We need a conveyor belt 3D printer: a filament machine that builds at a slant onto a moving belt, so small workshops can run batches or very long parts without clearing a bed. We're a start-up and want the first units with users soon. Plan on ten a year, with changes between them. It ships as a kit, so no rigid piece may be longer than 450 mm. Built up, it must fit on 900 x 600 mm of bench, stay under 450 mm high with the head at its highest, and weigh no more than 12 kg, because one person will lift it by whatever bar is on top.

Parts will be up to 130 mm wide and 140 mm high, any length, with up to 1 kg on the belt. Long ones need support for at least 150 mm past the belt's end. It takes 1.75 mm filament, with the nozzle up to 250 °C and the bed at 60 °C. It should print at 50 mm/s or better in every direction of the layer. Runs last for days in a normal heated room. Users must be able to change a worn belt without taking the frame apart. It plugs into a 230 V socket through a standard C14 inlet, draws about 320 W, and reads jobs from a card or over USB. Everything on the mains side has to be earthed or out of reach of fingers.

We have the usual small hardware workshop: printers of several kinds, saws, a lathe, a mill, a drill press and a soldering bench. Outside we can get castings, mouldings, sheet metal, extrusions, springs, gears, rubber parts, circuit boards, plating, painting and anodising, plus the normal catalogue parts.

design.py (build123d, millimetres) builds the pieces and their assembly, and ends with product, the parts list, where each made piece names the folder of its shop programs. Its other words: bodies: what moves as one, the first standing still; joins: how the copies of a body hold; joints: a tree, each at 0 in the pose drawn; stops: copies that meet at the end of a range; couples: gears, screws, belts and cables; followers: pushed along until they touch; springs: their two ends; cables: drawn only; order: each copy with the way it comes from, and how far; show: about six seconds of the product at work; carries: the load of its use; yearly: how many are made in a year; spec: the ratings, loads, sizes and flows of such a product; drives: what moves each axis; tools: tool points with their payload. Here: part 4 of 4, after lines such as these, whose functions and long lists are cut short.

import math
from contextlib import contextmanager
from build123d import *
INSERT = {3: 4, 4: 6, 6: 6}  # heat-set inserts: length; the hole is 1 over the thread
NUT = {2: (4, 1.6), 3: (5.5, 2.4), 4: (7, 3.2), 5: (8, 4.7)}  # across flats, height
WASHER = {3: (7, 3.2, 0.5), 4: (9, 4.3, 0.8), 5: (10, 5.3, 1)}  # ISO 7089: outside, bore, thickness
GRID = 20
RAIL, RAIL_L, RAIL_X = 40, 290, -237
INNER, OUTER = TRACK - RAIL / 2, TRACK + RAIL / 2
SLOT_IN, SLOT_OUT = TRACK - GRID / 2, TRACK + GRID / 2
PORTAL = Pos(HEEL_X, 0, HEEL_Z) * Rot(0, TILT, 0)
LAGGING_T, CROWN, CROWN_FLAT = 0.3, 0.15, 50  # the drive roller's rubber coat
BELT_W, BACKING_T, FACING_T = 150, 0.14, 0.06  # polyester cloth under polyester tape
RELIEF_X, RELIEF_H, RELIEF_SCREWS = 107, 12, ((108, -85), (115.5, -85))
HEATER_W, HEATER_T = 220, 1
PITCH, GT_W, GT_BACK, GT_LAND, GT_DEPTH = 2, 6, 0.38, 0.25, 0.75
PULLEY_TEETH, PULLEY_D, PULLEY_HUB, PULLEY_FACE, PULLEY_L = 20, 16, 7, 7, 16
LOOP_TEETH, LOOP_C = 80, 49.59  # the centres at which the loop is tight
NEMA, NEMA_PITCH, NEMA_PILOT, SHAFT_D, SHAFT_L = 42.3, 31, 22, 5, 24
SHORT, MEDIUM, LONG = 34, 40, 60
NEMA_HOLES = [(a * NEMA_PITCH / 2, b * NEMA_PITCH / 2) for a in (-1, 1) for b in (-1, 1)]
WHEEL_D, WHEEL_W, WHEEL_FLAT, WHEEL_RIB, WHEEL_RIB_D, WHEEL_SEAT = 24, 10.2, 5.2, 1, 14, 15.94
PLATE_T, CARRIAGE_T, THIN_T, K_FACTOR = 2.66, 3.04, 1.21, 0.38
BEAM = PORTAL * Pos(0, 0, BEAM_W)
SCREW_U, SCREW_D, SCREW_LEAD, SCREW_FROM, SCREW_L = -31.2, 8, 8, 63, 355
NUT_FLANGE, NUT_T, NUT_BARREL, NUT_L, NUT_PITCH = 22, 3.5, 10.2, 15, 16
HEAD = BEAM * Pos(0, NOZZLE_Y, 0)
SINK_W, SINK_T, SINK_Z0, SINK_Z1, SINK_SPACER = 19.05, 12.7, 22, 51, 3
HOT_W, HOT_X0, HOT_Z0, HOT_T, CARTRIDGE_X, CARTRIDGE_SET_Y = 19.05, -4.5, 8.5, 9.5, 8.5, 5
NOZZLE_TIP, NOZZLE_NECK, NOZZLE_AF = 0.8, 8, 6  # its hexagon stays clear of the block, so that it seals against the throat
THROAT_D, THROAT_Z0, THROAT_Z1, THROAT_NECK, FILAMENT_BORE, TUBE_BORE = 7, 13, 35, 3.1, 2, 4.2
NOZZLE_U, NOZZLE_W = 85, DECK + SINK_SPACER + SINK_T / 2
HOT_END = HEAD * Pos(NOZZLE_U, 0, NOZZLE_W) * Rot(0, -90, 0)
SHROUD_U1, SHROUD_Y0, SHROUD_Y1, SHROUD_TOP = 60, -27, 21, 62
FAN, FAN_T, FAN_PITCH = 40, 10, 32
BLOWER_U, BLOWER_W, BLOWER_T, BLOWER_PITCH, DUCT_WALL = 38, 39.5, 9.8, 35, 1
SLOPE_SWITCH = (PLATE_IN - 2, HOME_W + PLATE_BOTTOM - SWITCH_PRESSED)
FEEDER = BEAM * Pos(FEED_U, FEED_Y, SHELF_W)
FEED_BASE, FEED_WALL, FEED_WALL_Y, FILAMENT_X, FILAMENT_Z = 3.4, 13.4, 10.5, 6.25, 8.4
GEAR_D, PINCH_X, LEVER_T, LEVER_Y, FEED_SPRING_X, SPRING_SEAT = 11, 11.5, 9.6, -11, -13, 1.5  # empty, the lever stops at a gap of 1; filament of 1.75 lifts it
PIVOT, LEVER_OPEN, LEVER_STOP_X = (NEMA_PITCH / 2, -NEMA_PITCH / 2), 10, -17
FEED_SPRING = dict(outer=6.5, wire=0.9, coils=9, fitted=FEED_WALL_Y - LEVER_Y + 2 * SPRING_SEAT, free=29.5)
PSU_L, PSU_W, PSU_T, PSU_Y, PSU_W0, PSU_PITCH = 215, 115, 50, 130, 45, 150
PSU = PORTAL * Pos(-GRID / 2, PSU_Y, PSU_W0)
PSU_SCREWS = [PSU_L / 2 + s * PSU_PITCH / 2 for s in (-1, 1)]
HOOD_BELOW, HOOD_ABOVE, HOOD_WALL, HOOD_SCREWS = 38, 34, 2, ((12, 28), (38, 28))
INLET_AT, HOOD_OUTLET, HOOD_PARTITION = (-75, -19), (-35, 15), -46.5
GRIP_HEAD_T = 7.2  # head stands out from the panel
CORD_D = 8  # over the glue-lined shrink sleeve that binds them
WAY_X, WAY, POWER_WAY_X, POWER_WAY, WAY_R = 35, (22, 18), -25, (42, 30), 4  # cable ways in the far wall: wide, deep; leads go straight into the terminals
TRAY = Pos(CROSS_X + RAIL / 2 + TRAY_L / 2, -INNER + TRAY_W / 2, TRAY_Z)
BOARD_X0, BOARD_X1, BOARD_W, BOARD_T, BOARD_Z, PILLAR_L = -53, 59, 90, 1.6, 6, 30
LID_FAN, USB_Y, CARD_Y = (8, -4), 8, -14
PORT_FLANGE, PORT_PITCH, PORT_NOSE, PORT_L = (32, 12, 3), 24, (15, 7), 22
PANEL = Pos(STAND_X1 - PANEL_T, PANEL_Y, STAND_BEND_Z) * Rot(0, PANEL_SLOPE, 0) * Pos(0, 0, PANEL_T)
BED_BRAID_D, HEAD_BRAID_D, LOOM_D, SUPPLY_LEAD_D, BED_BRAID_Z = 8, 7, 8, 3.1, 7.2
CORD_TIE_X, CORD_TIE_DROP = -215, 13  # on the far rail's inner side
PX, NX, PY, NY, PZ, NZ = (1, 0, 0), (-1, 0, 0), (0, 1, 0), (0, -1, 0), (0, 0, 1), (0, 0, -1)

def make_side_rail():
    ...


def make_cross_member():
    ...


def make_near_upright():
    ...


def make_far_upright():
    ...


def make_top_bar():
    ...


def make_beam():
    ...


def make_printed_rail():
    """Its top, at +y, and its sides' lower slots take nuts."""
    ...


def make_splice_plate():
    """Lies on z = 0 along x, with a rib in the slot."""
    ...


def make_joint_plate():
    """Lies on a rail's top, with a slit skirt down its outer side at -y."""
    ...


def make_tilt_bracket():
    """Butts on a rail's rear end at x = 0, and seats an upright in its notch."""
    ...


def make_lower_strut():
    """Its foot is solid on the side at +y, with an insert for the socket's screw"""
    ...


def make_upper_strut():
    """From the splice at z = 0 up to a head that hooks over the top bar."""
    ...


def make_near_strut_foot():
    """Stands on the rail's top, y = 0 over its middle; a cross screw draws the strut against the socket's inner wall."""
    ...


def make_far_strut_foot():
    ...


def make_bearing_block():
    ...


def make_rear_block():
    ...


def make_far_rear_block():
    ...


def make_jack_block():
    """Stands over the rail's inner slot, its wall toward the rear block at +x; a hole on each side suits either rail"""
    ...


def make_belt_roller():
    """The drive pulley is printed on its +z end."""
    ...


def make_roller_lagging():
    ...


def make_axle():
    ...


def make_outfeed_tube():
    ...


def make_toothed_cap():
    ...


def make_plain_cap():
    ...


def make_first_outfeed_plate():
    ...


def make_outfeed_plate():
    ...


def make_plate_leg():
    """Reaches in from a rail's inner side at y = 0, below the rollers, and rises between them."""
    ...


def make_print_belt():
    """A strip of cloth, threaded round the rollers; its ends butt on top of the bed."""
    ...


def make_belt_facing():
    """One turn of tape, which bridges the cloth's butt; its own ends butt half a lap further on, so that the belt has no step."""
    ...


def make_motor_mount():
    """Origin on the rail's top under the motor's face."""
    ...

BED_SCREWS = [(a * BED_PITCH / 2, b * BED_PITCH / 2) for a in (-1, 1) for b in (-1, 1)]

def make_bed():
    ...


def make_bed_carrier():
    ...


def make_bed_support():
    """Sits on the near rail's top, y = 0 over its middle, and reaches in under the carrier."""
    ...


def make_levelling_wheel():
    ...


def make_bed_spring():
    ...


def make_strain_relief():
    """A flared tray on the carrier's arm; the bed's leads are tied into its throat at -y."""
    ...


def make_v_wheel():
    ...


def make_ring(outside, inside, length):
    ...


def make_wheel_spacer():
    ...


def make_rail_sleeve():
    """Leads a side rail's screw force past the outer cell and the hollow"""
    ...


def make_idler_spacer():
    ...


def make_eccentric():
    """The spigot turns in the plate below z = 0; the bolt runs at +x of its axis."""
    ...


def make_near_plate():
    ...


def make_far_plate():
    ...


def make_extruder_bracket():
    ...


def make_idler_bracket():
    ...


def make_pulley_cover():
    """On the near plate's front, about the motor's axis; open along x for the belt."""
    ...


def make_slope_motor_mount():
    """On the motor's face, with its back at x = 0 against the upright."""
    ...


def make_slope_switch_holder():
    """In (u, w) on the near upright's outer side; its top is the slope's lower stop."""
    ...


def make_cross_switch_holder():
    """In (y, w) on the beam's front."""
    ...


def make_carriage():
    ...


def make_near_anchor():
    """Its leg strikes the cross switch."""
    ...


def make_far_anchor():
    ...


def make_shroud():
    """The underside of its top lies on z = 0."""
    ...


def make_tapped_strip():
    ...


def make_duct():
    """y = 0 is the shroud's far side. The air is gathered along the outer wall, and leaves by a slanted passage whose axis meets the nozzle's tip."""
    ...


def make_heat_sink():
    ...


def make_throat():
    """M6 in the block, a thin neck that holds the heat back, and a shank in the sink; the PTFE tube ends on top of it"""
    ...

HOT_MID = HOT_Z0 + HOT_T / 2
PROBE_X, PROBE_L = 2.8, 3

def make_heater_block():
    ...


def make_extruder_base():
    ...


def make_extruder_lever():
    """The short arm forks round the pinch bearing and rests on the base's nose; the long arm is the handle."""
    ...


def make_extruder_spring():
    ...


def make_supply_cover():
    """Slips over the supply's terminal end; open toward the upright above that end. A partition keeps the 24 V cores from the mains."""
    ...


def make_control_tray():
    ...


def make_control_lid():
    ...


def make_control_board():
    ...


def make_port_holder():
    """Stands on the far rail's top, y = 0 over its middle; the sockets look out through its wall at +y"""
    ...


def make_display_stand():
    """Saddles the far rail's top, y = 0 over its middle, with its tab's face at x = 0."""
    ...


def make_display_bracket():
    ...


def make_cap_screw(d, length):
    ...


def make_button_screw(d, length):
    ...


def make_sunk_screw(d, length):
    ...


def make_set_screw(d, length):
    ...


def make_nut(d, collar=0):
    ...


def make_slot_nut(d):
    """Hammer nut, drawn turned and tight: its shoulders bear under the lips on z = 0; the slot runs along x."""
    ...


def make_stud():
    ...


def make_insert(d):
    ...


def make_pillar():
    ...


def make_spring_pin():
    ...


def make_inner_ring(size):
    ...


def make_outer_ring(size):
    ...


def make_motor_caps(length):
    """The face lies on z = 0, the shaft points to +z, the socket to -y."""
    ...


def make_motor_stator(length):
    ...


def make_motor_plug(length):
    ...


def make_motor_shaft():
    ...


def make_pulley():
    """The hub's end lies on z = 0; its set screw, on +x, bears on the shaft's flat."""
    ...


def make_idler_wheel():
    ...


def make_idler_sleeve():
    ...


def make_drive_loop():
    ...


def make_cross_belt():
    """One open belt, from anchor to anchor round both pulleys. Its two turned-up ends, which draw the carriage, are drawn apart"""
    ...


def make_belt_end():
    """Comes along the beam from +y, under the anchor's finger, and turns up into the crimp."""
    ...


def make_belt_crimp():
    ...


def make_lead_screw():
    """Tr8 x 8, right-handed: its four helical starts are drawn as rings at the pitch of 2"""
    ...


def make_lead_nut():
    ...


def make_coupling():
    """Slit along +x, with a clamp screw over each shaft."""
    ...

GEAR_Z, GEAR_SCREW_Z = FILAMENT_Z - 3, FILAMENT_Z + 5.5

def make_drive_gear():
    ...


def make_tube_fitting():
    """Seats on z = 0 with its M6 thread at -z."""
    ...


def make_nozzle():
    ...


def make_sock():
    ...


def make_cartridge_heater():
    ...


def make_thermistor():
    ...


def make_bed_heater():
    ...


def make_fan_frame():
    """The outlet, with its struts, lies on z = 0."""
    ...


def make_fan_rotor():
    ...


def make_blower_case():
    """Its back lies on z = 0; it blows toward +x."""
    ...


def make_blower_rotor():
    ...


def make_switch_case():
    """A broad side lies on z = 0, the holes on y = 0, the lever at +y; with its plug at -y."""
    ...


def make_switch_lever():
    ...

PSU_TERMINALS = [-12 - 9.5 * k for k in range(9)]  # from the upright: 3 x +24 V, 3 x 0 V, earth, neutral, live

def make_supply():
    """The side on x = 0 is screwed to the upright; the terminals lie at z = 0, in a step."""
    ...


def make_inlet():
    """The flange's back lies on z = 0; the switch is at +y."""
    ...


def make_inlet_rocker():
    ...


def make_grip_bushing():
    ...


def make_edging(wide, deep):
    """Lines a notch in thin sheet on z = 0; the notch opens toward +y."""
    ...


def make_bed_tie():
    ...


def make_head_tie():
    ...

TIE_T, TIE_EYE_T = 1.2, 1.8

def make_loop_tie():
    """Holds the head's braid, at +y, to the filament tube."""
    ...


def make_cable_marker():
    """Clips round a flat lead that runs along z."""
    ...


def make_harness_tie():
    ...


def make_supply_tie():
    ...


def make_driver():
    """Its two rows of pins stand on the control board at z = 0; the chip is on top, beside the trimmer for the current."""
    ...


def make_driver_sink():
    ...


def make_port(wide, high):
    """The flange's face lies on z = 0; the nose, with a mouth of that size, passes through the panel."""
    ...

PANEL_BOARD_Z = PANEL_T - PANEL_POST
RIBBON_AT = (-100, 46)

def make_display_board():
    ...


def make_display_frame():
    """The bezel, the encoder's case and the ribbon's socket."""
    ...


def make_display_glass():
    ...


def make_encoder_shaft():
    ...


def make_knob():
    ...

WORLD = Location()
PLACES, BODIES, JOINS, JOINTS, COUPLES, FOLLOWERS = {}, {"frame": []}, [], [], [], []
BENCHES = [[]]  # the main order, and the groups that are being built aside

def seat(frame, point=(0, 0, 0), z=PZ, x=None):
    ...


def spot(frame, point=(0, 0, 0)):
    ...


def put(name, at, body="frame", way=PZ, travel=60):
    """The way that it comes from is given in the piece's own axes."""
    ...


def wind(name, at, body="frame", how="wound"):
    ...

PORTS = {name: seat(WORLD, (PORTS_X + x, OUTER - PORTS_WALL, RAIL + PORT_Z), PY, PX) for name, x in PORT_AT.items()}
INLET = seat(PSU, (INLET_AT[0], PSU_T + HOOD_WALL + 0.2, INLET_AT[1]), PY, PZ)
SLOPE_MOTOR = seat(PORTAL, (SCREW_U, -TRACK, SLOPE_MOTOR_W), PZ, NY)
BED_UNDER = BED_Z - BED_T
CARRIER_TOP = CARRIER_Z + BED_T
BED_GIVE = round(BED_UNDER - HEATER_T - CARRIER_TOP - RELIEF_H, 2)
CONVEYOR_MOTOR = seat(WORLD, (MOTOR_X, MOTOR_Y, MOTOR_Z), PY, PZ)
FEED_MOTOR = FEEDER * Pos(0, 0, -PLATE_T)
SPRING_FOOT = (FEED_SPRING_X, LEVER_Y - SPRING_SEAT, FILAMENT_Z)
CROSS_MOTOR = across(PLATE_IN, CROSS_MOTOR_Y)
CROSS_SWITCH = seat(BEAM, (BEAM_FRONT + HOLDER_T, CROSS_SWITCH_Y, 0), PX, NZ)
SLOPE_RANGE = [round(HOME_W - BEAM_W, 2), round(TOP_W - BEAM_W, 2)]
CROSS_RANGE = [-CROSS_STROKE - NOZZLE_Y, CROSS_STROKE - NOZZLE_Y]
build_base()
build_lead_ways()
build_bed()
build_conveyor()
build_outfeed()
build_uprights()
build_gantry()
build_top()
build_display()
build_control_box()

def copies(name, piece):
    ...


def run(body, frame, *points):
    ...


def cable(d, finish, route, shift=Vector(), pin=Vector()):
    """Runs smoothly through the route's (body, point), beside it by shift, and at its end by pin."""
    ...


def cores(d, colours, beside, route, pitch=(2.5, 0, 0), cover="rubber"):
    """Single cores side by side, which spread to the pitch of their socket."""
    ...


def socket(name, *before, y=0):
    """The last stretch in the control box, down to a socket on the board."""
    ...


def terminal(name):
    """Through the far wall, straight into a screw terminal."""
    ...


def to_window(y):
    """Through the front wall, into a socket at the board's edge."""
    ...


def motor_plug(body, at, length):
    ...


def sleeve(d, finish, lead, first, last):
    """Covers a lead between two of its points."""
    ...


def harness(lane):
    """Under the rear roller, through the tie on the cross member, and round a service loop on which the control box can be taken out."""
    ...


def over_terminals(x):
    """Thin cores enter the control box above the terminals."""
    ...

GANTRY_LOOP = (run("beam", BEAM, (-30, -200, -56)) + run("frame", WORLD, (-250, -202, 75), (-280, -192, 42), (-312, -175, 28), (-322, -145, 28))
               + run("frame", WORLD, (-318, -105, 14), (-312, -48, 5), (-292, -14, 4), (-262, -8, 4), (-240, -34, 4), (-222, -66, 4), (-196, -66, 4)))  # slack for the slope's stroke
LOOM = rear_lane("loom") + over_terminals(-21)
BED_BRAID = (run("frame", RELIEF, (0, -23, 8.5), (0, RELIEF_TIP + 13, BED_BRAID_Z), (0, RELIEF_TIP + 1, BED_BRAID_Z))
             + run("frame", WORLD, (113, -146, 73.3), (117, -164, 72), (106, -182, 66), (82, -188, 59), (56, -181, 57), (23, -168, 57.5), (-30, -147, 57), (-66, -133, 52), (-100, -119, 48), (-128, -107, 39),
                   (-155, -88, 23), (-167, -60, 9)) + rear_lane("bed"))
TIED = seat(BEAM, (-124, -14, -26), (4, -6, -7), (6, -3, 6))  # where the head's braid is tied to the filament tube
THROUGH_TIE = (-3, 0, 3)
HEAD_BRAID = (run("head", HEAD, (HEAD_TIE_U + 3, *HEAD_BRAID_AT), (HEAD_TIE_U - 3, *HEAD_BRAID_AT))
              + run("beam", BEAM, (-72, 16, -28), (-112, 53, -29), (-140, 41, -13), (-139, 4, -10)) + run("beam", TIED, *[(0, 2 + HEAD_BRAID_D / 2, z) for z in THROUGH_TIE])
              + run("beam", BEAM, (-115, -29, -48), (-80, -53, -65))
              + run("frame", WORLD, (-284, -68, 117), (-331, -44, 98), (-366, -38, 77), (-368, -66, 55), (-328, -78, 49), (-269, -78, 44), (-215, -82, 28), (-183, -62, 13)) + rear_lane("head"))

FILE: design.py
HEAD_LEADS = [  # cartridge, thermistor, sink fan, blower: colours, diameter, cover, start, end
    (("red", "red"), 1.6, "fabric", run("head", HOT_END, (CARTRIDGE_X, 20 - HOT_W / 2, HOT_MID), (CARTRIDGE_X + 1, 15, HOT_MID + 2), (12, 16, 24), (12, 12, 46)), terminal("nozzle")),
    (("white", "white"), 0.8, "fabric", run("head", HOT_END, (PROBE_X, HOT_W / 2 + 3, HOT_MID), (PROBE_X, 16, HOT_MID + 3), (6, 16, 28), (10, 12, 46)),
     over_terminals(-29) + socket("head", (-42, -4, 26), y=-5)),
    (("red", "black"), 1, "rubber", run("head", HEAD, (38, 13, SHROUD_TOP - THIN_T - FAN_T), (38, 13, 44), (35, 10, 37)), over_terminals(-31) + socket("head", (-44, 1, 26))),
    (("yellow", "blue"), 1, "rubber", run("head", HEAD, (BLOWER_U - FAN / 2, 26, 45), (13, 25, 45), (12, 17, 45), (24, 15, 46), (36, 14, 43), (35, 9, 35)),
     over_terminals(-33) + socket("head", (-46, 6, 26), y=5))]
TERMINAL_PITCH, REAR_PITCH, FAN_PLUG_PITCH = (5.08, 0, 0), (0, 2.5, 0), (2, 0, 0)
FLAT_BLACK, ON_EDGE = ["black"] * 4, (1, 0, 1)
MAINS = [("brown", -7, -15, 8), ("blue", 7, -15, 7), ("green", 0, -11, 6)]  # core, its pin on the inlet, its terminal
GRIPPED = run("frame", PSU, *[(*HOOD_OUTLET, z - HOOD_BELOW) for z in (16, 11, -GRIP_HEAD_T, -GRIP_HEAD_T - 6)])
SUPPLY_LOOP = run("frame", WORLD, (-316, 130, 46), (-335, 78, 10), (-385, 30, 4), (-415, 2, 4), (-382, -18, 4), (-300, 8, 4), (-268, 50, 6), (-258, 98, 12))
SUPPLY_TIED = run("frame", WORLD, *[(CORD_TIE_X + x, INNER - TIE_T - CORD_D / 2, RAIL - GRID / 2 - CORD_TIE_DROP) for x in (-10, 0, 10)]) + harness("supply") + terminal("supply")

BED_BUNDLE = cable(BED_BRAID_D, "black fabric", BED_BRAID + terminal("bed")[:2])
SUPPLY_BUNDLE = cable(CORD_D, "black rubber", GRIPPED + SUPPLY_LOOP + SUPPLY_TIED[:-1])
FEED_LEAD = cores(1.3, FLAT_BLACK, ON_EDGE, motor_plug("beam", FEED_MOTOR, MEDIUM) + run("beam", BEAM, (-42, -152, -2), (-37, -174, -15), (-33, -188, -35)) + GANTRY_LOOP + LOOM
                  + socket("feed", (-19, -20, 30), (-6, -34, 30), (18, -38, 26)))
CROSS_SWITCH_LEAD = cores(1.3, FLAT_BLACK[:2], ON_EDGE, run("beam", CROSS_SWITCH, (0, -6.5, 3), (-4, -8, 3))
                          + run("beam", BEAM, (45, -166, 16), (43, -172, 34), (22, -195, 30), (-17, -203, 26), (-30, -205, 10), (-32, -203, -30)) + GANTRY_LOOP + LOOM + socket("cross switch", (-23, 12, 26)))
SLOPE_SWITCH_LEAD = cores(1.3, FLAT_BLACK[:2], (1, 0, -1), run("frame", PORTAL, (SLOPE_SWITCH[0], -172.5, SLOPE_SWITCH[1] - 6.5), (SLOPE_SWITCH[0], -172.5, SLOPE_SWITCH[1] - 12))
                          + run("frame", WORLD, (-214, -175, 54), (-208, -170, 44), (-199, -148, 44), (-195, -122, 43), (-188, -95, 25), (-183, -60, 7)) + LOOM + socket("slope switch", (-30, 12, 26)))
CONVEYOR_LEAD = cores(1.3, FLAT_BLACK, PZ, motor_plug("frame", CONVEYOR_MOTOR, LONG)
                      + run("frame", WORLD, (147, -188, 66), (89, -180, 46), (32, -176, 34), (-30, -174, 38), (-53, -168, 56), (-66, -146, 52), (-92, -128, 43.5), (-118, -118, 43), (-150, -112, 31),
                            (-176, -92, 17), (-182, -60, 6)) + LOOM + socket("conveyor", (-20, -20, 30), (-10, -33, 29), (2, -38, 24)))
USB_LEAD = cable(4, "black rubber", run("frame", PORTS["USB"], (0, 0, -PORT_L), (0, 0, -PORT_L - 12))
                 + run("frame", WORLD, (-44, 100, 49), (-30, 72, 40), (10, 52, 34), (70, 18, 30), (104, -22, 18), (100, -56, 12)) + to_window(USB_Y))

CABLES = [
    *[cable(2, f"{colour} rubber", run("frame", INLET, (x, y, -32), (x, y, -36)) + run("frame", PSU, (PSU_TERMINALS[k], 13, -9), (PSU_TERMINALS[k], 20, -2), (PSU_TERMINALS[k], 20.5, 6)))
      for colour, x, y, k in MAINS],
    *[cable(SUPPLY_LEAD_D, f"{colour} rubber", run("frame", PSU * Pos(-s, 0, 0), (PSU_TERMINALS[k], 21, 6), (PSU_TERMINALS[k], 21, 0)) + GRIPPED + SUPPLY_LOOP + SUPPLY_TIED,
            Vector(s, 0, s), Vector(TERMINAL_PITCH) * math.copysign(0.5, s)) for colour, k, s in (("red", 1, 1.1), ("black", 3, -1.1))],
    sleeve(CORD_D, "black rubber", SUPPLY_BUNDLE, 0, len(GRIPPED)),
    sleeve(CORD_D, "black fabric", SUPPLY_BUNDLE, len(GRIPPED + SUPPLY_LOOP), None),
    BED_BUNDLE,
    sleeve(BED_BRAID_D + 0.8, "black rubber", BED_BUNDLE, 2, 5),
    *cores(2.6, ("black", "red"), PZ, run("bed", WORLD, (RELIEF_X - 3, -92, BED_UNDER - HEATER_T - 2.7)) + BED_BRAID + terminal("bed"), TERMINAL_PITCH),
    *cores(1, ("white", "white"), PX, run("bed", WORLD, (RELIEF_X - 9, -86, BED_UNDER - HEATER_T - 0.6)) + BED_BRAID + over_terminals(-38) + socket("bed probe", (-42, -12, 29), (-47, -21, 24)), REAR_PITCH),
    cable(HEAD_BRAID_D, "black fabric", HEAD_BRAID + terminal("nozzle")[:2]),
    *[core for colours, d, cover, start, end in HEAD_LEADS for core in cores(d, colours, PY, start + HEAD_BRAID + end, TERMINAL_PITCH if d > 1 else REAR_PITCH, cover)],
    cable(4, "white plastic", run("beam", FEEDER, (FILAMENT_X, NEMA / 2 - INSERT[6], FILAMENT_Z), (FILAMENT_X, NEMA / 2 + 15, FILAMENT_Z), (FILAMENT_X, NEMA / 2 + 24, FILAMENT_Z))
          + run("beam", BEAM, (-56, -46, 50), (-80, -24, 46), (-112, 3, 23), (-129, 2, -3)) + run("beam", TIED, *[(0, 0, z) for z in THROUGH_TIE])
          + run("beam", BEAM, (-104, -27, -48), (-69, -21, -60), (-34, -23, -32))  # behind the extruder it sags, with slack for the head's far end
          + run("head", HEAD, (-15, 7, 9), (8, 1, NOZZLE_W), (NOZZLE_U - SINK_Z1 - 15, 0, NOZZLE_W), (NOZZLE_U - THROAT_Z1, 0, NOZZLE_W))),
    cable(1.75, "black plastic", run("beam", FEEDER, (FILAMENT_X, -8, FILAMENT_Z), (FILAMENT_X, -NEMA / 2 - 6, FILAMENT_Z), (FILAMENT_X - 5, -NEMA / 2 - 32, FILAMENT_Z - 4))),  # the filament's tail
    cable(LOOM_D, "black fabric", LOOM),
    *cores(1.3, ("black", "red", "green", "blue"), (0, 1, 1), motor_plug("frame", SLOPE_MOTOR, SHORT)
           + run("frame", WORLD, (-320, -143, 98), (-334, -135, 112), (-327, -120, 124), (-307, -105, 120), (-296, -95, 98), (-288, -92, 62), (-250, -98, 24), (-205, -92, 8), (-184, -62, 5))
           + LOOM + socket("slope", (-25, -10, 30), (-30, -33, 26))),
    *FEED_LEAD,
    *cores(1.3, FLAT_BLACK, ON_EDGE, motor_plug("beam", CROSS_MOTOR, SHORT) + run("beam", BEAM, (-21, -195, -46)) + GANTRY_LOOP + LOOM + socket("cross", (-21, -18, 30), (-14, -35, 26))),
    *CROSS_SWITCH_LEAD,
    *SLOPE_SWITCH_LEAD,
    *CONVEYOR_LEAD,
    *cores(1.27, ("brown", "red", "orange", "yellow", "green", "blue", "purple", "grey", "white", "black"), (1, 0.4, 0),
           run("frame", PANEL, (*RIBBON_AT, PANEL_BOARD_Z - 12), (*RIBBON_AT, PANEL_BOARD_Z - 20))
           + run("frame", WORLD, (76, 205, 72), (60, 185, 54), (55, 150, 50), (60, 110, 45), (95, 80, 25), (112, 45, 8), (85, 18, 6), (42, 14, 16), (25, -4, 28), (24, -23, 30))
           + socket("display", (34, 43, 25)), (1.27, 0, 0)),
    *cores(1, ("red", "black"), PY, run("frame", TRAY, (LID_FAN[0] - FAN / 2, LID_FAN[1] + 12, 30), (LID_FAN[0] - FAN / 2 - 4, LID_FAN[1] + 12, 28)) + socket("box fan", (-15, 6, 22)), FAN_PLUG_PITCH),
    USB_LEAD,
    sleeve(8, "black rubber", USB_LEAD, -3, None),  # its plug
    cable(1, "black plastic", run("frame", PORTS["Card"], (0, 0, -PORT_L), (0, 0, -PORT_L - 6))
          + run("frame", WORLD, (-78, 118, 53), (-62, 95, 52), (-45, 68, 40), (5, 44, 34), (75, 12, 34), (116, -30, 20), (108, -76, 12)) + to_window(CARD_Y)),
]


def tag(lead, k, beside):
    """A marker on a flat lead, at its k-th point."""
    (body, first, way), (_, last, _) = lead[0]["through"][k], lead[-1]["through"][k]
    across = Vector(beside) - Vector(way) * Vector(beside).dot(Vector(way))
    put("Cable marker", seat(WORLD, (Vector(first) + Vector(last)) / 2, way, across), body, PY, 8)


for lead, k, beside in ((FEED_LEAD, 2, ON_EDGE), (CROSS_SWITCH_LEAD, 3, ON_EDGE), (SLOPE_SWITCH_LEAD, 2, (1, 0, -1)), (CONVEYOR_LEAD, 2, PZ)):
    tag(lead, k, beside)
wind("Loop cable tie", TIED, "beam", "tied")


# ---------------------------------------------------------------- what each piece is

def thread(d, start, end, male=False):
    return {"male": male, "d": d, "pitch": {2: 0.4, 3: 0.5, 4: 0.7, 5: 0.8, 6: 1}[d], "from": list(start), "to": list(end)}


def made(material, finish, *names):
    return {name: {"folder": name.lower().replace(" ", "_"), "material": material, "finish": finish} for name in names}


def bought(what, material, finish, grams, **more):
    return {"bought": what, "material": material, "finish": finish, "grams": grams, **more}


def motor_parts(kind, length, amps, torque, grams):
    what = f"hybrid stepper motor NEMA 17, {length} long, 1.8 deg, {amps} A, {torque} N m, D shaft 5, with 6-pin socket"
    return {f"{kind} motor caps": bought(what, "aluminium", "aluminium", 53, threads=[thread(3, (x, y, 0), (x, y, -4.5)) for x, y in NEMA_HOLES]),
            f"{kind} motor stator": bought(what, "steel", "black paint", grams),
            f"{kind} motor plug": bought(what, "PA6", WHITE, 1),
            f"{kind} motor shaft": bought(what, "steel", "steel", 4)}


WHITE, BLACK, BLUE, ANODISED, COATED = "#ecebe6 plastic", "#1f1e1f plastic", "#1a4cc0 plastic", "#161618 anodised", "#1c1c1e paint"
STANDARDS = {"Cap screw": "ISO4762", "Button screw": "ISO7380", "Sunk screw": "ISO10642", "Set screw": "ISO4026", "Nut": "ISO4032", "Lock nut": "ISO7040",
             "Washer": "ISO7089", "Insert": "INSERT", "Standoff": "STANDOFF", "Inner ring": "BEARING", "Outer ring": "BEARING"}
FAN_NAME, BLOWER_NAME = "axial fan 40 x 40 x 10, 24 V, 11 m3/h", "radial blower fan 40 x 40 x 10, 24 V 2 W"
SWITCH_NAME, INLET_NAME = "subminiature microswitch with lever, 13 x 6, 3 A", "fused mains inlet IEC C14 with rocker switch, 250 V 10 A, snap-in, with a T 4 A fuse"
SCREW_NAME, IDLER_NAME = f"lead screw Tr8 x 8, 4 starts, {SCREW_L} long, with flanged brass nut", "idler pulley GT2, 20 teeth, with ball bearings, bore 5"
DISPLAY_NAME, BELT_NAME = "graphic display module 128 x 64 with rotary encoder, 5 V", "timing belt round-tooth 2 mm, 6 wide"

PIECES = {
    **made("aluminium 6063-T6", ANODISED, "Side rail", "Cross member", "Near upright", "Far upright", "Top bar", "Beam"),
    **made("PLA", WHITE, "Joint plate", "Near strut foot", "Far strut foot", "Tilt bracket", "Bearing block", "Rear block", "Far rear block", "Cross switch holder", "Display stand"),
    **made("PLA", BLACK, "Splice plate", "Outfeed tube", "Toothed cap", "Plain cap"),
    **made("PLA", BLUE, "Lower strut", "Upper strut"),
    **made("PETG", WHITE, "Extension rail", "Near anchor", "Far anchor"),
    **made("ASA", WHITE, "Motor mount"),
    "Outfeed rail": {"folder": "extension_rail", "material": "PETG", "finish": BLACK},
    **made("PETG", BLACK, "Bed support", "Strain relief", "Levelling wheel", "Slope motor mount", "Slope switch holder", "Pulley cover", "Extruder base", "Extruder lever",
           "Jack block", "Port holder", "Plate leg"),
    **made("PETG", BLUE, "Belt roller", "Duct"),
    **made("ABS V0", BLACK, "Supply cover"),
    **made("steel DC01", COATED, "Near plate", "Far plate", "Extruder bracket", "Idler bracket", "Carriage", "Shroud", "Control tray", "Control lid", "Display bracket", "Bed carrier"),
    **made("aluminium 5052-H32", "aluminium", "Bed", "First outfeed plate", "Outfeed plate"),
    **made("fabric", "#1d3a31 fabric", "Print belt"),
    **made("acetal (POM)", BLACK, "V wheel"),
    **made("aluminium 6061-T6", "aluminium", "Wheel spacer", "Idler spacer", "Rail sleeve", "Heater block"),
    **made("steel DC01", "blackened steel", "Tapped strip"),
    **made("aluminium 6061-T6", "#b01818 anodised", "Heat sink"),
    **made("stainless steel 303", "stainless steel", "Axle", "Eccentric", "Throat"),
    **made("spring steel", "steel", "Bed spring", "Extruder spring"),
    **made("FR4", "black plastic", "Control board"),
    **{name: {"bought": f"{STANDARDS[kind]} {size}"} for name in PLACES for kind, _, size in [name.rpartition(" ")] if kind in STANDARDS},
    "Stud": {"bought": "STUD M3x15"},
    **{f"Slot nut M{d}": bought(f"hammer nut for profile 20, slot 6, M{d}, steel", "steel", "zinc steel", 1.4, threads=[thread(d, (0, 0, 1.3), (0, 0, -3.1))]) for d in (3, 4)},
    **{f"Spacer M3x{n}": bought(f"aluminium round spacer M3 x {n}, plain, outside 6", "aluminium", "aluminium", 0.06 * n) for n in (3, 10)},
    "Spring pin": bought("slotted spring pin ISO 8752 3 x 10, heavy duty, 6.32 kN", "spring steel", "oiled spring steel", 0.326, flexible=True),
    "Shim": bought("shim ring 5 x 8 x 1, steel", "steel", "steel", 0.24),
    "Pillar": bought("male-female hexagon standoff M3 x 30 + 6", "brass", "brass", 6.5,
                     threads=[thread(3, (0, 0, 0), (0, 0, -6), True), thread(3, (0, 0, PILLAR_L), (0, 0, PILLAR_L - 8))]),
    **motor_parts("Axis", SHORT, 0.8, 0.26, 163),
    **motor_parts("Feed", MEDIUM, 1, 0.42, 220),
    **motor_parts("Conveyor", LONG, 1.5, 0.65, 420),
    "Pulley": bought("timing pulley GT2, 20 teeth, 6 mm belt, bore 5", "aluminium", "aluminium", 6,
                     threads=[thread(3, (PULLEY_D / 2, 0, PULLEY_HUB / 2), (SHAFT_D / 2, 0, PULLEY_HUB / 2))]),
    "Idler sleeve": bought(IDLER_NAME, "steel", "steel", 2),
    "Idler wheel": bought(IDLER_NAME, "aluminium", "aluminium", 3),
    "Drive loop": bought(f"{BELT_NAME}, closed, {LOOP_TEETH * PITCH} long", "rubber", "black rubber", 1.5, flexible=True),
    **{name: bought(f"{BELT_NAME}, open, 760 long", "rubber", "black rubber", grams, flexible=True) for name, grams in (("Cross belt", 5.3), ("Belt end", 0.2))},
    "Belt facing": bought(f"self-adhesive green polyester tape {BELT_W} x {FACING_T}, 200 C, by the metre", "PET", "#1d3a31 plastic", 8, flexible=True),
    "Roller lagging": bought(f"self-adhesive rubber roller tape, {LAGGING_T} thick, by the metre", "rubber", "#1a4cc0 rubber", 7, flexible=True),
    "Belt crimp": bought("crimp sleeve for 6 mm timing belt", "brass", "brass", 0.7),
    "Lead screw": bought(SCREW_NAME, "stainless steel", "stainless steel", 112),
    "Lead nut": bought(SCREW_NAME, "brass", "brass", 12, threads=[thread(3, (s * NUT_PITCH / 2, 0, 0), (s * NUT_PITCH / 2, 0, -NUT_T)) for s in (-1, 1)]),
    "Coupling": bought("rigid clamp coupling 5 to 8, 20 x 25, with its screws", "aluminium", "aluminium", 19),
    "Drive gear": bought("filament drive wheel, 40 teeth, 11 x 11, bore 5", "brass", "brass", 6.5,
                         threads=[thread(3, (GEAR_D / 2, 0, GEAR_SCREW_Z), (SHAFT_D / 2, 0, GEAR_SCREW_Z))]),
    "Tube fitting": bought("push-in pneumatic fitting M6, 4 mm tube", "brass", "brass", 6, threads=[thread(6, (0, 0, 0), (0, 0, -5), True)]),
    "Nozzle": bought("printer nozzle MK8, M6, 0.4 mm", "brass", "brass", 2.3, threads=[thread(6, (0, 0, NOZZLE_NECK), (0, 0, THROAT_Z0), True)]),
    "Sock": bought("silicone sock for a heater block", "silicone", "black rubber", 1.5),
    "Cartridge heater": bought("cartridge heater 6 x 20, 24 V 40 W", "stainless steel", "stainless steel", 4),
    "Thermistor": bought("NTC thermistor 100 k in an M3 stud", "brass", "brass", 0.6, threads=[thread(3, (0, 0, 0), (0, 0, -PROBE_L), True)]),
    "Bed heater": bought("self-adhesive silicone heater mat 220 x 220, 24 V 220 W, with thermistor and thermal fuse", "silicone", "black rubber", 75),
    "Fan frame": bought(FAN_NAME, "PBT-GF30", BLACK, 10),
    "Fan rotor": bought(FAN_NAME, "PBT-GF30", BLACK, 7),
    "Blower case": bought(BLOWER_NAME, "PBT-GF30", BLACK, 8),
    "Blower rotor": bought(BLOWER_NAME, "PBT-GF30", BLACK, 5),
    "Switch case": bought(SWITCH_NAME, "PA6", BLACK, 1),
    "Switch lever": bought(SWITCH_NAME, "stainless spring steel 301", "stainless steel", 0.1),
    "Supply": bought("enclosed power supply 230 V to 24 V 15 A 360 W, 215 x 115 x 50, with fan", "aluminium", "aluminium", 760,
                     threads=[thread(4, (0, SLOT_OUT - PSU_Y, w), (-6, SLOT_OUT - PSU_Y, w)) for w in PSU_SCREWS]
                     + [thread(3, (-PSU_W, y, w), (6 - PSU_W, y, w)) for y, w in HOOD_SCREWS]),
    "Inlet": bought(INLET_NAME, "PA6", BLACK, 25),
    "Inlet rocker": bought(INLET_NAME, "PC", "red plastic", 2),
    "Cord grip": bought("strain relief bushing, hole 14 x 12.6, round cord 8", "PA6", BLACK, 2.12),
    **{f"{where} grommet": bought("rubber grommet strip for 1.2 mm sheet, by the metre", "rubber", "black rubber", 1) for where in ("Wall", "Power")},
    **{f"{where} cable tie": bought("cable tie 2.5 x 100, nylon, 80 N", "pa66", BLACK, 0.3, flexible=True) for where in ("Bed", "Head", "Loop")},
    **{f"{where} cable tie": bought("cable tie 3.6 x 150, screw eye M4, nylon, 180 N", "pa66", BLACK, 0.8, flexible=True) for where in ("Harness", "Supply")},
    "Cable marker": bought("clip-on cable marker for flat leads", "PVC", "#f08a14 plastic", 0.1),
    "Stepper driver": bought("stepper driver module A4988, 35 V, 1.5 A with a heat sink, 20 x 15", "FR4", "green plastic", 2.6),
    "Conveyor driver": bought("stepper driver module DRV8825, 45 V, 2.2 A with a heat sink, 20 x 15", "FR4", "#5a2a82 plastic", 2.6),
    "Driver sink": bought("self-adhesive aluminium heat sink 9 x 9 x 9", "aluminium", "aluminium", 1.1),
    **{f"{name} socket": bought(f"panel-mount {kind} socket with M3 nuts, on an extension lead of 0.5 m", "PVC", BLACK, 12,
                                threads=[thread(3, (s * PORT_PITCH / 2, 0, 0), (s * PORT_PITCH / 2, 0, -PORT_FLANGE[2])) for s in (-1, 1)])
       for name, kind in (("Card", "microSD card"), ("USB", "USB Mini-B"))},
    "Display board": bought(DISPLAY_NAME, "FR4", "green plastic", 30),
    "Display frame": bought(DISPLAY_NAME, "steel", "black paint", 25),
    "Display glass": bought(DISPLAY_NAME, "glass", "#1c3a66 plastic", 25),
    "Encoder shaft": bought(DISPLAY_NAME, "aluminium", "aluminium", 1.3),
    "Knob": bought("push-on control knob 24, for a 6 mm shaft", "ABS", BLACK, 5),
}
for bright in ("Cap screw M3x8", "Cap screw M3x10", "Cap screw M3x6", "Button screw M3x18", "Sunk screw M4x30", "Sunk screw M3x10", "Button screw M4x25"):
    PIECES[bright]["finish"] = "stainless steel"
PIECES["Print belt"]["flexible"] = True
PIECES["Throat"]["threads"] = [thread(6, (0, 0, THROAT_Z0), (0, 0, HOT_Z0 + HOT_T), True)]
PIECES["Heater block"]["threads"] = [thread(6, (0, 0, HOT_Z0), (0, 0, HOT_Z0 + HOT_T))]

if __name__ == "__main__":
    assembly = Compound(children=[
        *copies("Cross member", make_cross_member()),  # Cross member
        *copies("Side rail", make_side_rail()),  # Side rail
        *copies("Rail sleeve", make_rail_sleeve()),  # Rail sleeve
        *copies("Extension rail", make_printed_rail()),  # Extension rail
        *copies("Splice plate", make_splice_plate()),  # Splice plate
        *copies("Outfeed rail", make_printed_rail()),  # Outfeed rail
        *copies("Joint plate", make_joint_plate()),  # Joint plate
        *copies("Near strut foot", make_near_strut_foot()),  # Near strut foot
        *copies("Far strut foot", make_far_strut_foot()),  # Far strut foot
        *copies("Control tray", make_control_tray()),  # Control tray
        *copies("Control board", make_control_board()),  # Control board
        *copies("Stepper driver", make_driver()),  # Stepper driver
        *copies("Conveyor driver", make_driver()),  # Conveyor driver
        *copies("Driver sink", make_driver_sink()),  # Driver sink
        *copies("Wall grommet", make_edging(*WAY)),  # Wall grommet
        *copies("Power grommet", make_edging(*POWER_WAY)),  # Power grommet
        *copies("Control lid", make_control_lid()),  # Control lid
        *copies("Fan frame", make_fan_frame()),  # Fan frame
        *copies("Fan rotor", make_fan_rotor()),  # Fan rotor
        *copies("Harness cable tie", make_harness_tie()),  # Harness cable tie
        *copies("Supply cable tie", make_supply_tie()),  # Supply cable tie
        *copies("Port holder", make_port_holder()),  # Port holder
        *copies("Card socket", make_port(11.5, 1.2)),  # Card socket
        *copies("USB socket", make_port(6.9, 3.1)),  # USB socket
        *copies("Bed support", make_bed_support()),  # Bed support
        *copies("Bed carrier", make_bed_carrier()),  # Bed carrier
        *copies("Strain relief", make_strain_relief()),  # Strain relief
        *copies("Bed cable tie", make_bed_tie()),  # Bed cable tie
        *copies("Bed spring", make_bed_spring()),  # Bed spring
        *copies("Bed", make_bed()),  # Bed
        *copies("Bed heater", make_bed_heater()),  # Bed heater
        *copies("Levelling wheel", make_levelling_wheel()),  # Levelling wheel
        *copies("Belt roller", make_belt_roller()),  # Belt roller
        *copies("Roller lagging", make_roller_lagging()),  # Roller lagging
        *copies("Axle", make_axle()),  # Axle
        *copies("Bearing block", make_bearing_block()),  # Bearing block
        *copies("Rear block", make_rear_block()),  # Rear block
        *copies("Far rear block", make_far_rear_block()),  # Far rear block
        *copies("Jack block", make_jack_block()),  # Jack block
        *copies("Motor mount", make_motor_mount()),  # Motor mount
        *copies("Conveyor motor caps", make_motor_caps(LONG)),  # Conveyor motor caps
        *copies("Conveyor motor stator", make_motor_stator(LONG)),  # Conveyor motor stator
        *copies("Conveyor motor plug", make_motor_plug(LONG)),  # Conveyor motor plug
        *copies("Conveyor motor shaft", make_motor_shaft()),  # Conveyor motor shaft
        *copies("Pulley", make_pulley()),  # Pulley
        *copies("Drive loop", make_drive_loop()),  # Drive loop
        *copies("Print belt", make_print_belt()),  # Print belt
        *copies("Belt facing", make_belt_facing()),  # Belt facing
        *copies("Outfeed tube", make_outfeed_tube()),  # Outfeed tube
        *copies("Toothed cap", make_toothed_cap()),  # Toothed cap
        *copies("Plain cap", make_plain_cap()),  # Plain cap
        *copies("Plate leg", make_plate_leg()),  # Plate leg
        *copies("First outfeed plate", make_first_outfeed_plate()),  # First outfeed plate
        *copies("Outfeed plate", make_outfeed_plate()),  # Outfeed plate
        *copies("Spring pin", make_spring_pin()),  # Spring pin
        *copies("Near upright", make_near_upright()),  # Near upright
        *copies("Tilt bracket", make_tilt_bracket()),  # Tilt bracket
        *copies("Slope motor mount", make_slope_motor_mount()),  # Slope motor mount
        *copies("Axis motor caps", make_motor_caps(SHORT)),  # Axis motor caps
        *copies("Axis motor stator", make_motor_stator(SHORT)),  # Axis motor stator
        *copies("Axis motor plug", make_motor_plug(SHORT)),  # Axis motor plug
        *copies("Axis motor shaft", make_motor_shaft()),  # Axis motor shaft
        *copies("Coupling", make_coupling()),  # Coupling
        *copies("Slope switch holder", make_slope_switch_holder()),  # Slope switch holder

        *copies("Switch case", make_switch_case()),  # Switch case
        *copies("Switch lever", make_switch_lever()),  # Switch lever
        *copies("Far upright", make_far_upright()),  # Far upright
        *copies("Supply", make_supply()),  # Supply
        *copies("Supply cover", make_supply_cover()),  # Supply cover
        *copies("Inlet", make_inlet()),  # Inlet
        *copies("Inlet rocker", make_inlet_rocker()),  # Inlet rocker
        *copies("Cord grip", make_grip_bushing()),  # Cord grip
        *copies("Beam", make_beam()),  # Beam
        *copies("Near plate", make_near_plate()),  # Near plate
        *copies("Wheel spacer", make_wheel_spacer()),  # Wheel spacer
        *copies("V wheel", make_v_wheel()),  # V wheel
        *copies("Eccentric", make_eccentric()),  # Eccentric
        *copies("Extruder bracket", make_extruder_bracket()),  # Extruder bracket
        *copies("Lead screw", make_lead_screw()),  # Lead screw
        *copies("Lead nut", make_lead_nut()),  # Lead nut
        *copies("Feed motor caps", make_motor_caps(MEDIUM)),  # Feed motor caps
        *copies("Feed motor stator", make_motor_stator(MEDIUM)),  # Feed motor stator
        *copies("Feed motor plug", make_motor_plug(MEDIUM)),  # Feed motor plug
        *copies("Feed motor shaft", make_motor_shaft()),  # Feed motor shaft
        *copies("Extruder base", make_extruder_base()),  # Extruder base
        *copies("Drive gear", make_drive_gear()),  # Drive gear
        *copies("Extruder spring", make_extruder_spring()),  # Extruder spring
        *copies("Extruder lever", make_extruder_lever()),  # Extruder lever
        *copies("Tube fitting", make_tube_fitting()),  # Tube fitting
        *copies("Cross switch holder", make_cross_switch_holder()),  # Cross switch holder
        *copies("Carriage", make_carriage()),  # Carriage
        *copies("Heater block", make_heater_block()),  # Heater block
        *copies("Throat", make_throat()),  # Throat
        *copies("Nozzle", make_nozzle()),  # Nozzle
        *copies("Cartridge heater", make_cartridge_heater()),  # Cartridge heater
        *copies("Sock", make_sock()),  # Sock
        *copies("Thermistor", make_thermistor()),  # Thermistor
        *copies("Heat sink", make_heat_sink()),  # Heat sink
        *copies("Head cable tie", make_head_tie()),  # Head cable tie
        *copies("Loop cable tie", make_loop_tie()),  # Loop cable tie
        *copies("Cable marker", make_cable_marker()),  # Cable marker
        *copies("Shroud", make_shroud()),  # Shroud
        *copies("Blower case", make_blower_case()),  # Blower case
        *copies("Blower rotor", make_blower_rotor()),  # Blower rotor
        *copies("Duct", make_duct()),  # Duct
        *copies("Tapped strip", make_tapped_strip()),  # Tapped strip
        *copies("Near anchor", make_near_anchor()),  # Near anchor
        *copies("Far anchor", make_far_anchor()),  # Far anchor
        *copies("Far plate", make_far_plate()),  # Far plate
        *copies("Idler bracket", make_idler_bracket()),  # Idler bracket
        *copies("Idler spacer", make_idler_spacer()),  # Idler spacer
        *copies("Idler sleeve", make_idler_sleeve()),  # Idler sleeve
        *copies("Idler wheel", make_idler_wheel()),  # Idler wheel
        *copies("Cross belt", make_cross_belt()),  # Cross belt
        *copies("Belt end", make_belt_end()),  # Belt end
        *copies("Belt crimp", make_belt_crimp()),  # Belt crimp
        *copies("Pulley cover", make_pulley_cover()),  # Pulley cover
        *copies("Top bar", make_top_bar()),  # Top bar
        *copies("Lower strut", make_lower_strut()),  # Lower strut
        *copies("Upper strut", make_upper_strut()),  # Upper strut
        *copies("Display stand", make_display_stand()),  # Display stand
        *copies("Display bracket", make_display_bracket()),  # Display bracket
        *copies("Display board", make_display_board()),  # Display board
        *copies("Display frame", make_display_frame()),  # Display frame
        *copies("Display glass", make_display_glass()),  # Display glass
        *copies("Encoder shaft", make_encoder_shaft()),  # Encoder shaft
        *copies("Knob", make_knob()),  # Knob
        *copies("Button screw M3x6", make_button_screw(3, 6)),  # Button screw M3x6
        *copies("Button screw M3x12", make_button_screw(3, 12)),  # Button screw M3x12
        *copies("Button screw M3x18", make_button_screw(3, 18)),  # Button screw M3x18
        *copies("Button screw M3x20", make_button_screw(3, 20)),  # Button screw M3x20
        *copies("Button screw M4x6", make_button_screw(4, 6)),  # Button screw M4x6
        *copies("Button screw M4x8", make_button_screw(4, 8)),  # Button screw M4x8
        *copies("Button screw M4x25", make_button_screw(4, 25)),  # Button screw M4x25
        *copies("Button screw M5x30", make_button_screw(5, 30)),  # Button screw M5x30
        *copies("Cap screw M2x10", make_cap_screw(2, 10)),  # Cap screw M2x10
        *copies("Cap screw M2x14", make_cap_screw(2, 14)),  # Cap screw M2x14
        *copies("Cap screw M3x6", make_cap_screw(3, 6)),  # Cap screw M3x6
        *copies("Cap screw M3x8", make_cap_screw(3, 8)),  # Cap screw M3x8
        *copies("Cap screw M3x10", make_cap_screw(3, 10)),  # Cap screw M3x10
        *copies("Cap screw M3x16", make_cap_screw(3, 16)),  # Cap screw M3x16
        *copies("Cap screw M3x20", make_cap_screw(3, 20)),  # Cap screw M3x20
        *copies("Cap screw M3x25", make_cap_screw(3, 25)),  # Cap screw M3x25
        *copies("Cap screw M3x40", make_cap_screw(3, 40)),  # Cap screw M3x40
        *copies("Cap screw M4x20", make_cap_screw(4, 20)),  # Cap screw M4x20
        *copies("Cap screw M5x20", make_cap_screw(5, 20)),  # Cap screw M5x20
        *copies("Cap screw M5x25", make_cap_screw(5, 25)),  # Cap screw M5x25
        *copies("Cap screw M5x40", make_cap_screw(5, 40)),  # Cap screw M5x40
        *copies("Cap screw M5x45", make_cap_screw(5, 45)),  # Cap screw M5x45
        *copies("Inner ring 608", make_inner_ring(608)),  # Inner ring 608
        *copies("Inner ring 623", make_inner_ring(623)),  # Inner ring 623
        *copies("Inner ring 625", make_inner_ring(625)),  # Inner ring 625
        *copies("Insert M3x4", make_insert(3)),  # Insert M3x4
        *copies("Insert M4x6", make_insert(4)),  # Insert M4x6
        *copies("Insert M6x6", make_insert(6)),  # Insert M6x6
        *copies("Lock nut M5", make_nut(5, collar=1.5)),  # Lock nut M5
        *copies("Nut M2", make_nut(2)),  # Nut M2
        *copies("Nut M3", make_nut(3)),  # Nut M3
        *copies("Nut M4", make_nut(4)),  # Nut M4
        *copies("Outer ring 608", make_outer_ring(608)),  # Outer ring 608
        *copies("Outer ring 623", make_outer_ring(623)),  # Outer ring 623
        *copies("Outer ring 625", make_outer_ring(625)),  # Outer ring 625
        *copies("Pillar", make_pillar()),  # Pillar
        *copies("Set screw M3x3", make_set_screw(3, 3)),  # Set screw M3x3
        *copies("Set screw M3x5", make_set_screw(3, 5)),  # Set screw M3x5
        *copies("Set screw M4x8", make_set_screw(4, 8)),  # Set screw M4x8
        *copies("Shim", make_ring(8, 5, WHEEL_RIB)),  # Shim
        *copies("Slot nut M3", make_slot_nut(3)),  # Slot nut M3
        *copies("Slot nut M4", make_slot_nut(4)),  # Slot nut M4
        *copies("Spacer M3x3", make_ring(6, 3.2, 3)),  # Spacer M3x3
        *copies("Spacer M3x10", make_ring(6, 3.2, 10)),  # Spacer M3x10
        *copies("Standoff M3x6", make_ring(4.2, 3, 6)),  # Standoff M3x6
        *copies("Standoff M3x8", make_ring(4.2, 3, 8)),  # Standoff M3x8
        *copies("Stud", make_stud()),  # Stud
        *copies("Sunk screw M3x8", make_sunk_screw(3, 8)),  # Sunk screw M3x8
        *copies("Sunk screw M3x10", make_sunk_screw(3, 10)),  # Sunk screw M3x10
        *copies("Sunk screw M4x30", make_sunk_screw(4, 30)),  # Sunk screw M4x30
        *copies("Washer M3", make_ring(*WASHER[3])),  # Washer M3
        *copies("Washer M4", make_ring(*WASHER[4])),  # Washer M4
        *copies("Washer M5", make_ring(*WASHER[5])),  # Washer M5
    ])

product = {
    "name": "Conveyor belt 3D printer",
    "yearly": 10,
    "pieces": PIECES,
    "bodies": BODIES,
    # Under "press": inserts are melted in, studs and standoffs are clinched, and the levelling wheels' nuts are keyed by their hexagons
    "joins": JOINS,
    # Settings that screws lock are no joints here: eccentrics, idler bracket, motor mount, jacked rear blocks, switch holders; nor are the levelling wheels, which the springs hold
    "joints": sorted(JOINTS, key=lambda joint: ["frame", "beam", "head", "lever"].index(joint["on"])),
    "stops": [{"joint": "slope", "at": SLOPE_RANGE[0], "between": ["Near plate-1", "Slope switch holder-1"]},
              {"joint": "slope", "at": SLOPE_RANGE[1], "between": ["Near plate-1", "Upper strut-1"]},
              {"joint": "cross", "at": CROSS_RANGE[0], "between": ["Carriage-1", "Near plate-1"]},
              {"joint": "cross", "at": CROSS_RANGE[1], "between": ["Carriage-1", "Far plate-1"]},
              {"joint": "bed give", "at": 0, "between": ["Levelling wheel-1", "Bed carrier-1"]},
              {"joint": "bed give", "at": -BED_GIVE, "between": ["Bed heater-1", "Strain relief-1"]},
              *[{"joint": "lever", "at": at, "between": ["Extruder lever-1", "Extruder base-1"]} for at in (-LEVER_OPEN, 0)]],
    "couples": COUPLES,
    "followers": FOLLOWERS,
    "springs": [{"copy": "Extruder spring-1", "from": ["lever", spot(FEEDER, SPRING_FOOT)],
                 "to": ["beam", spot(FEEDER * Pos(0, FEED_SPRING["fitted"]), SPRING_FOOT)]},
                *[{"copy": f"Bed spring-{k + 1}", "from": ["frame", [x, y, CARRIER_TOP]], "to": ["bed", [x, y, BED_UNDER - NUT[4][1]]]} for k, (x, y) in enumerate(BED_SCREWS)]],
    # Rated: half the holding torque, which a stepper keeps at working speed; the screw's efficiency is 0.5
    "drives": [{"joint": "conveyor", "by": ["Conveyor motor stator-1", "Conveyor motor shaft-1"], "rated": 0.65, "peak": 1.3, "speed": 80},
               {"joint": "slope", "by": ["Axis motor stator-1", "Axis motor shaft-1"], "rated": 50, "peak": 100, "speed": 60},
               {"joint": "cross", "by": ["Axis motor stator-2", "Axis motor shaft-2"], "rated": 20, "peak": 40, "speed": 180},
               {"joint": "feed", "by": ["Feed motor stator-1", "Feed motor shaft-1"], "rated": 0.21, "peak": 0.42, "speed": 270}],
    "tools": [{"on": "Nozzle-1", "at": spot(HOT_END), "payload_kg": 0}],
    "carries": [{"on": ["Bed-1"], "newtons": 10}],
    # Rails: 230 V, 2.7 A from the fused, switched inlet to the supply, whose case is earthed (brown, blue, green).
    #   24 V, 15 A from the supply to the board's J1 (red and black, 2.5 mm2, in a terminal for 2.5), through a 15 A fuse; 5 V, 1 A from the board's converter.
    # Motors, four cores each from a driver module with a heat sink, in the box fan's draught: slope 0.8 A (coloured), cross 0.8 A and feed 1 A from A4988s,
    #   conveyor 1.5 A from a DRV8825 (flat black). Behind the cross member they and the switches' leads share one sleeve.
    # Bed bundle (braid of 8): heater 9.2 A from its 60 V MOSFET, with a clamp diode, and its thermistor to an analogue input.
    # Head bundle (braid of 7): cartridge 1.7 A through two MOSFETs in series, either of which cuts it off; blower 0.1 A from its MOSFET,
    #   sink fan 0.1 A from 24 V, thermistor to an analogue input. The cartridge's and its thermistor's leads are glass-fibre sleeved.
    # Home switches: two black cores each, normally closed, to inputs. Box fan: 0.1 A from 24 V, on the only PH plug; the sensors' are XH. Display and knob: ten-way ribbon, 5 V.
    # Card and USB: an extension lead each, from the far rail to the board's sockets; a TVS array guards the USB pair.
    # There are no brakes or encoders. The stop switch sits in the mains cord and, like the inlet's switch, cuts all drives. The white one is the filament's PTFE tube.
    # Loops that hang free are listed on the nearest body, and the mains cord, which plugs into the inlet, is left out
    "cables": CABLES,
    # Set screws go in with thread lock
    "order": BENCHES[0],
    "show": [{"move": {"slope": SLOPE_RANGE[0] + 0.5, "cross": 0}, "seconds": 0.5},
             {"move": {"cross": 115, "feed": 180}, "seconds": 1},
             {"move": {"slope": 15, "cross": -5, "feed": 360, "conveyor": 20}, "seconds": 1},
             {"move": {"slope": 40, "cross": 115, "feed": 540, "conveyor": 40}, "seconds": 1},
             {"move": {"slope": 130, "cross": 54}, "seconds": 1.5},
             {"move": {"conveyor": 400}, "seconds": 2, "steady": True}],
    "spec": {"grams": 9500, "volts": 230, "watts": 320, "hot": {"Cartridge heater-1": 250, "Bed heater-1": 60}},
}
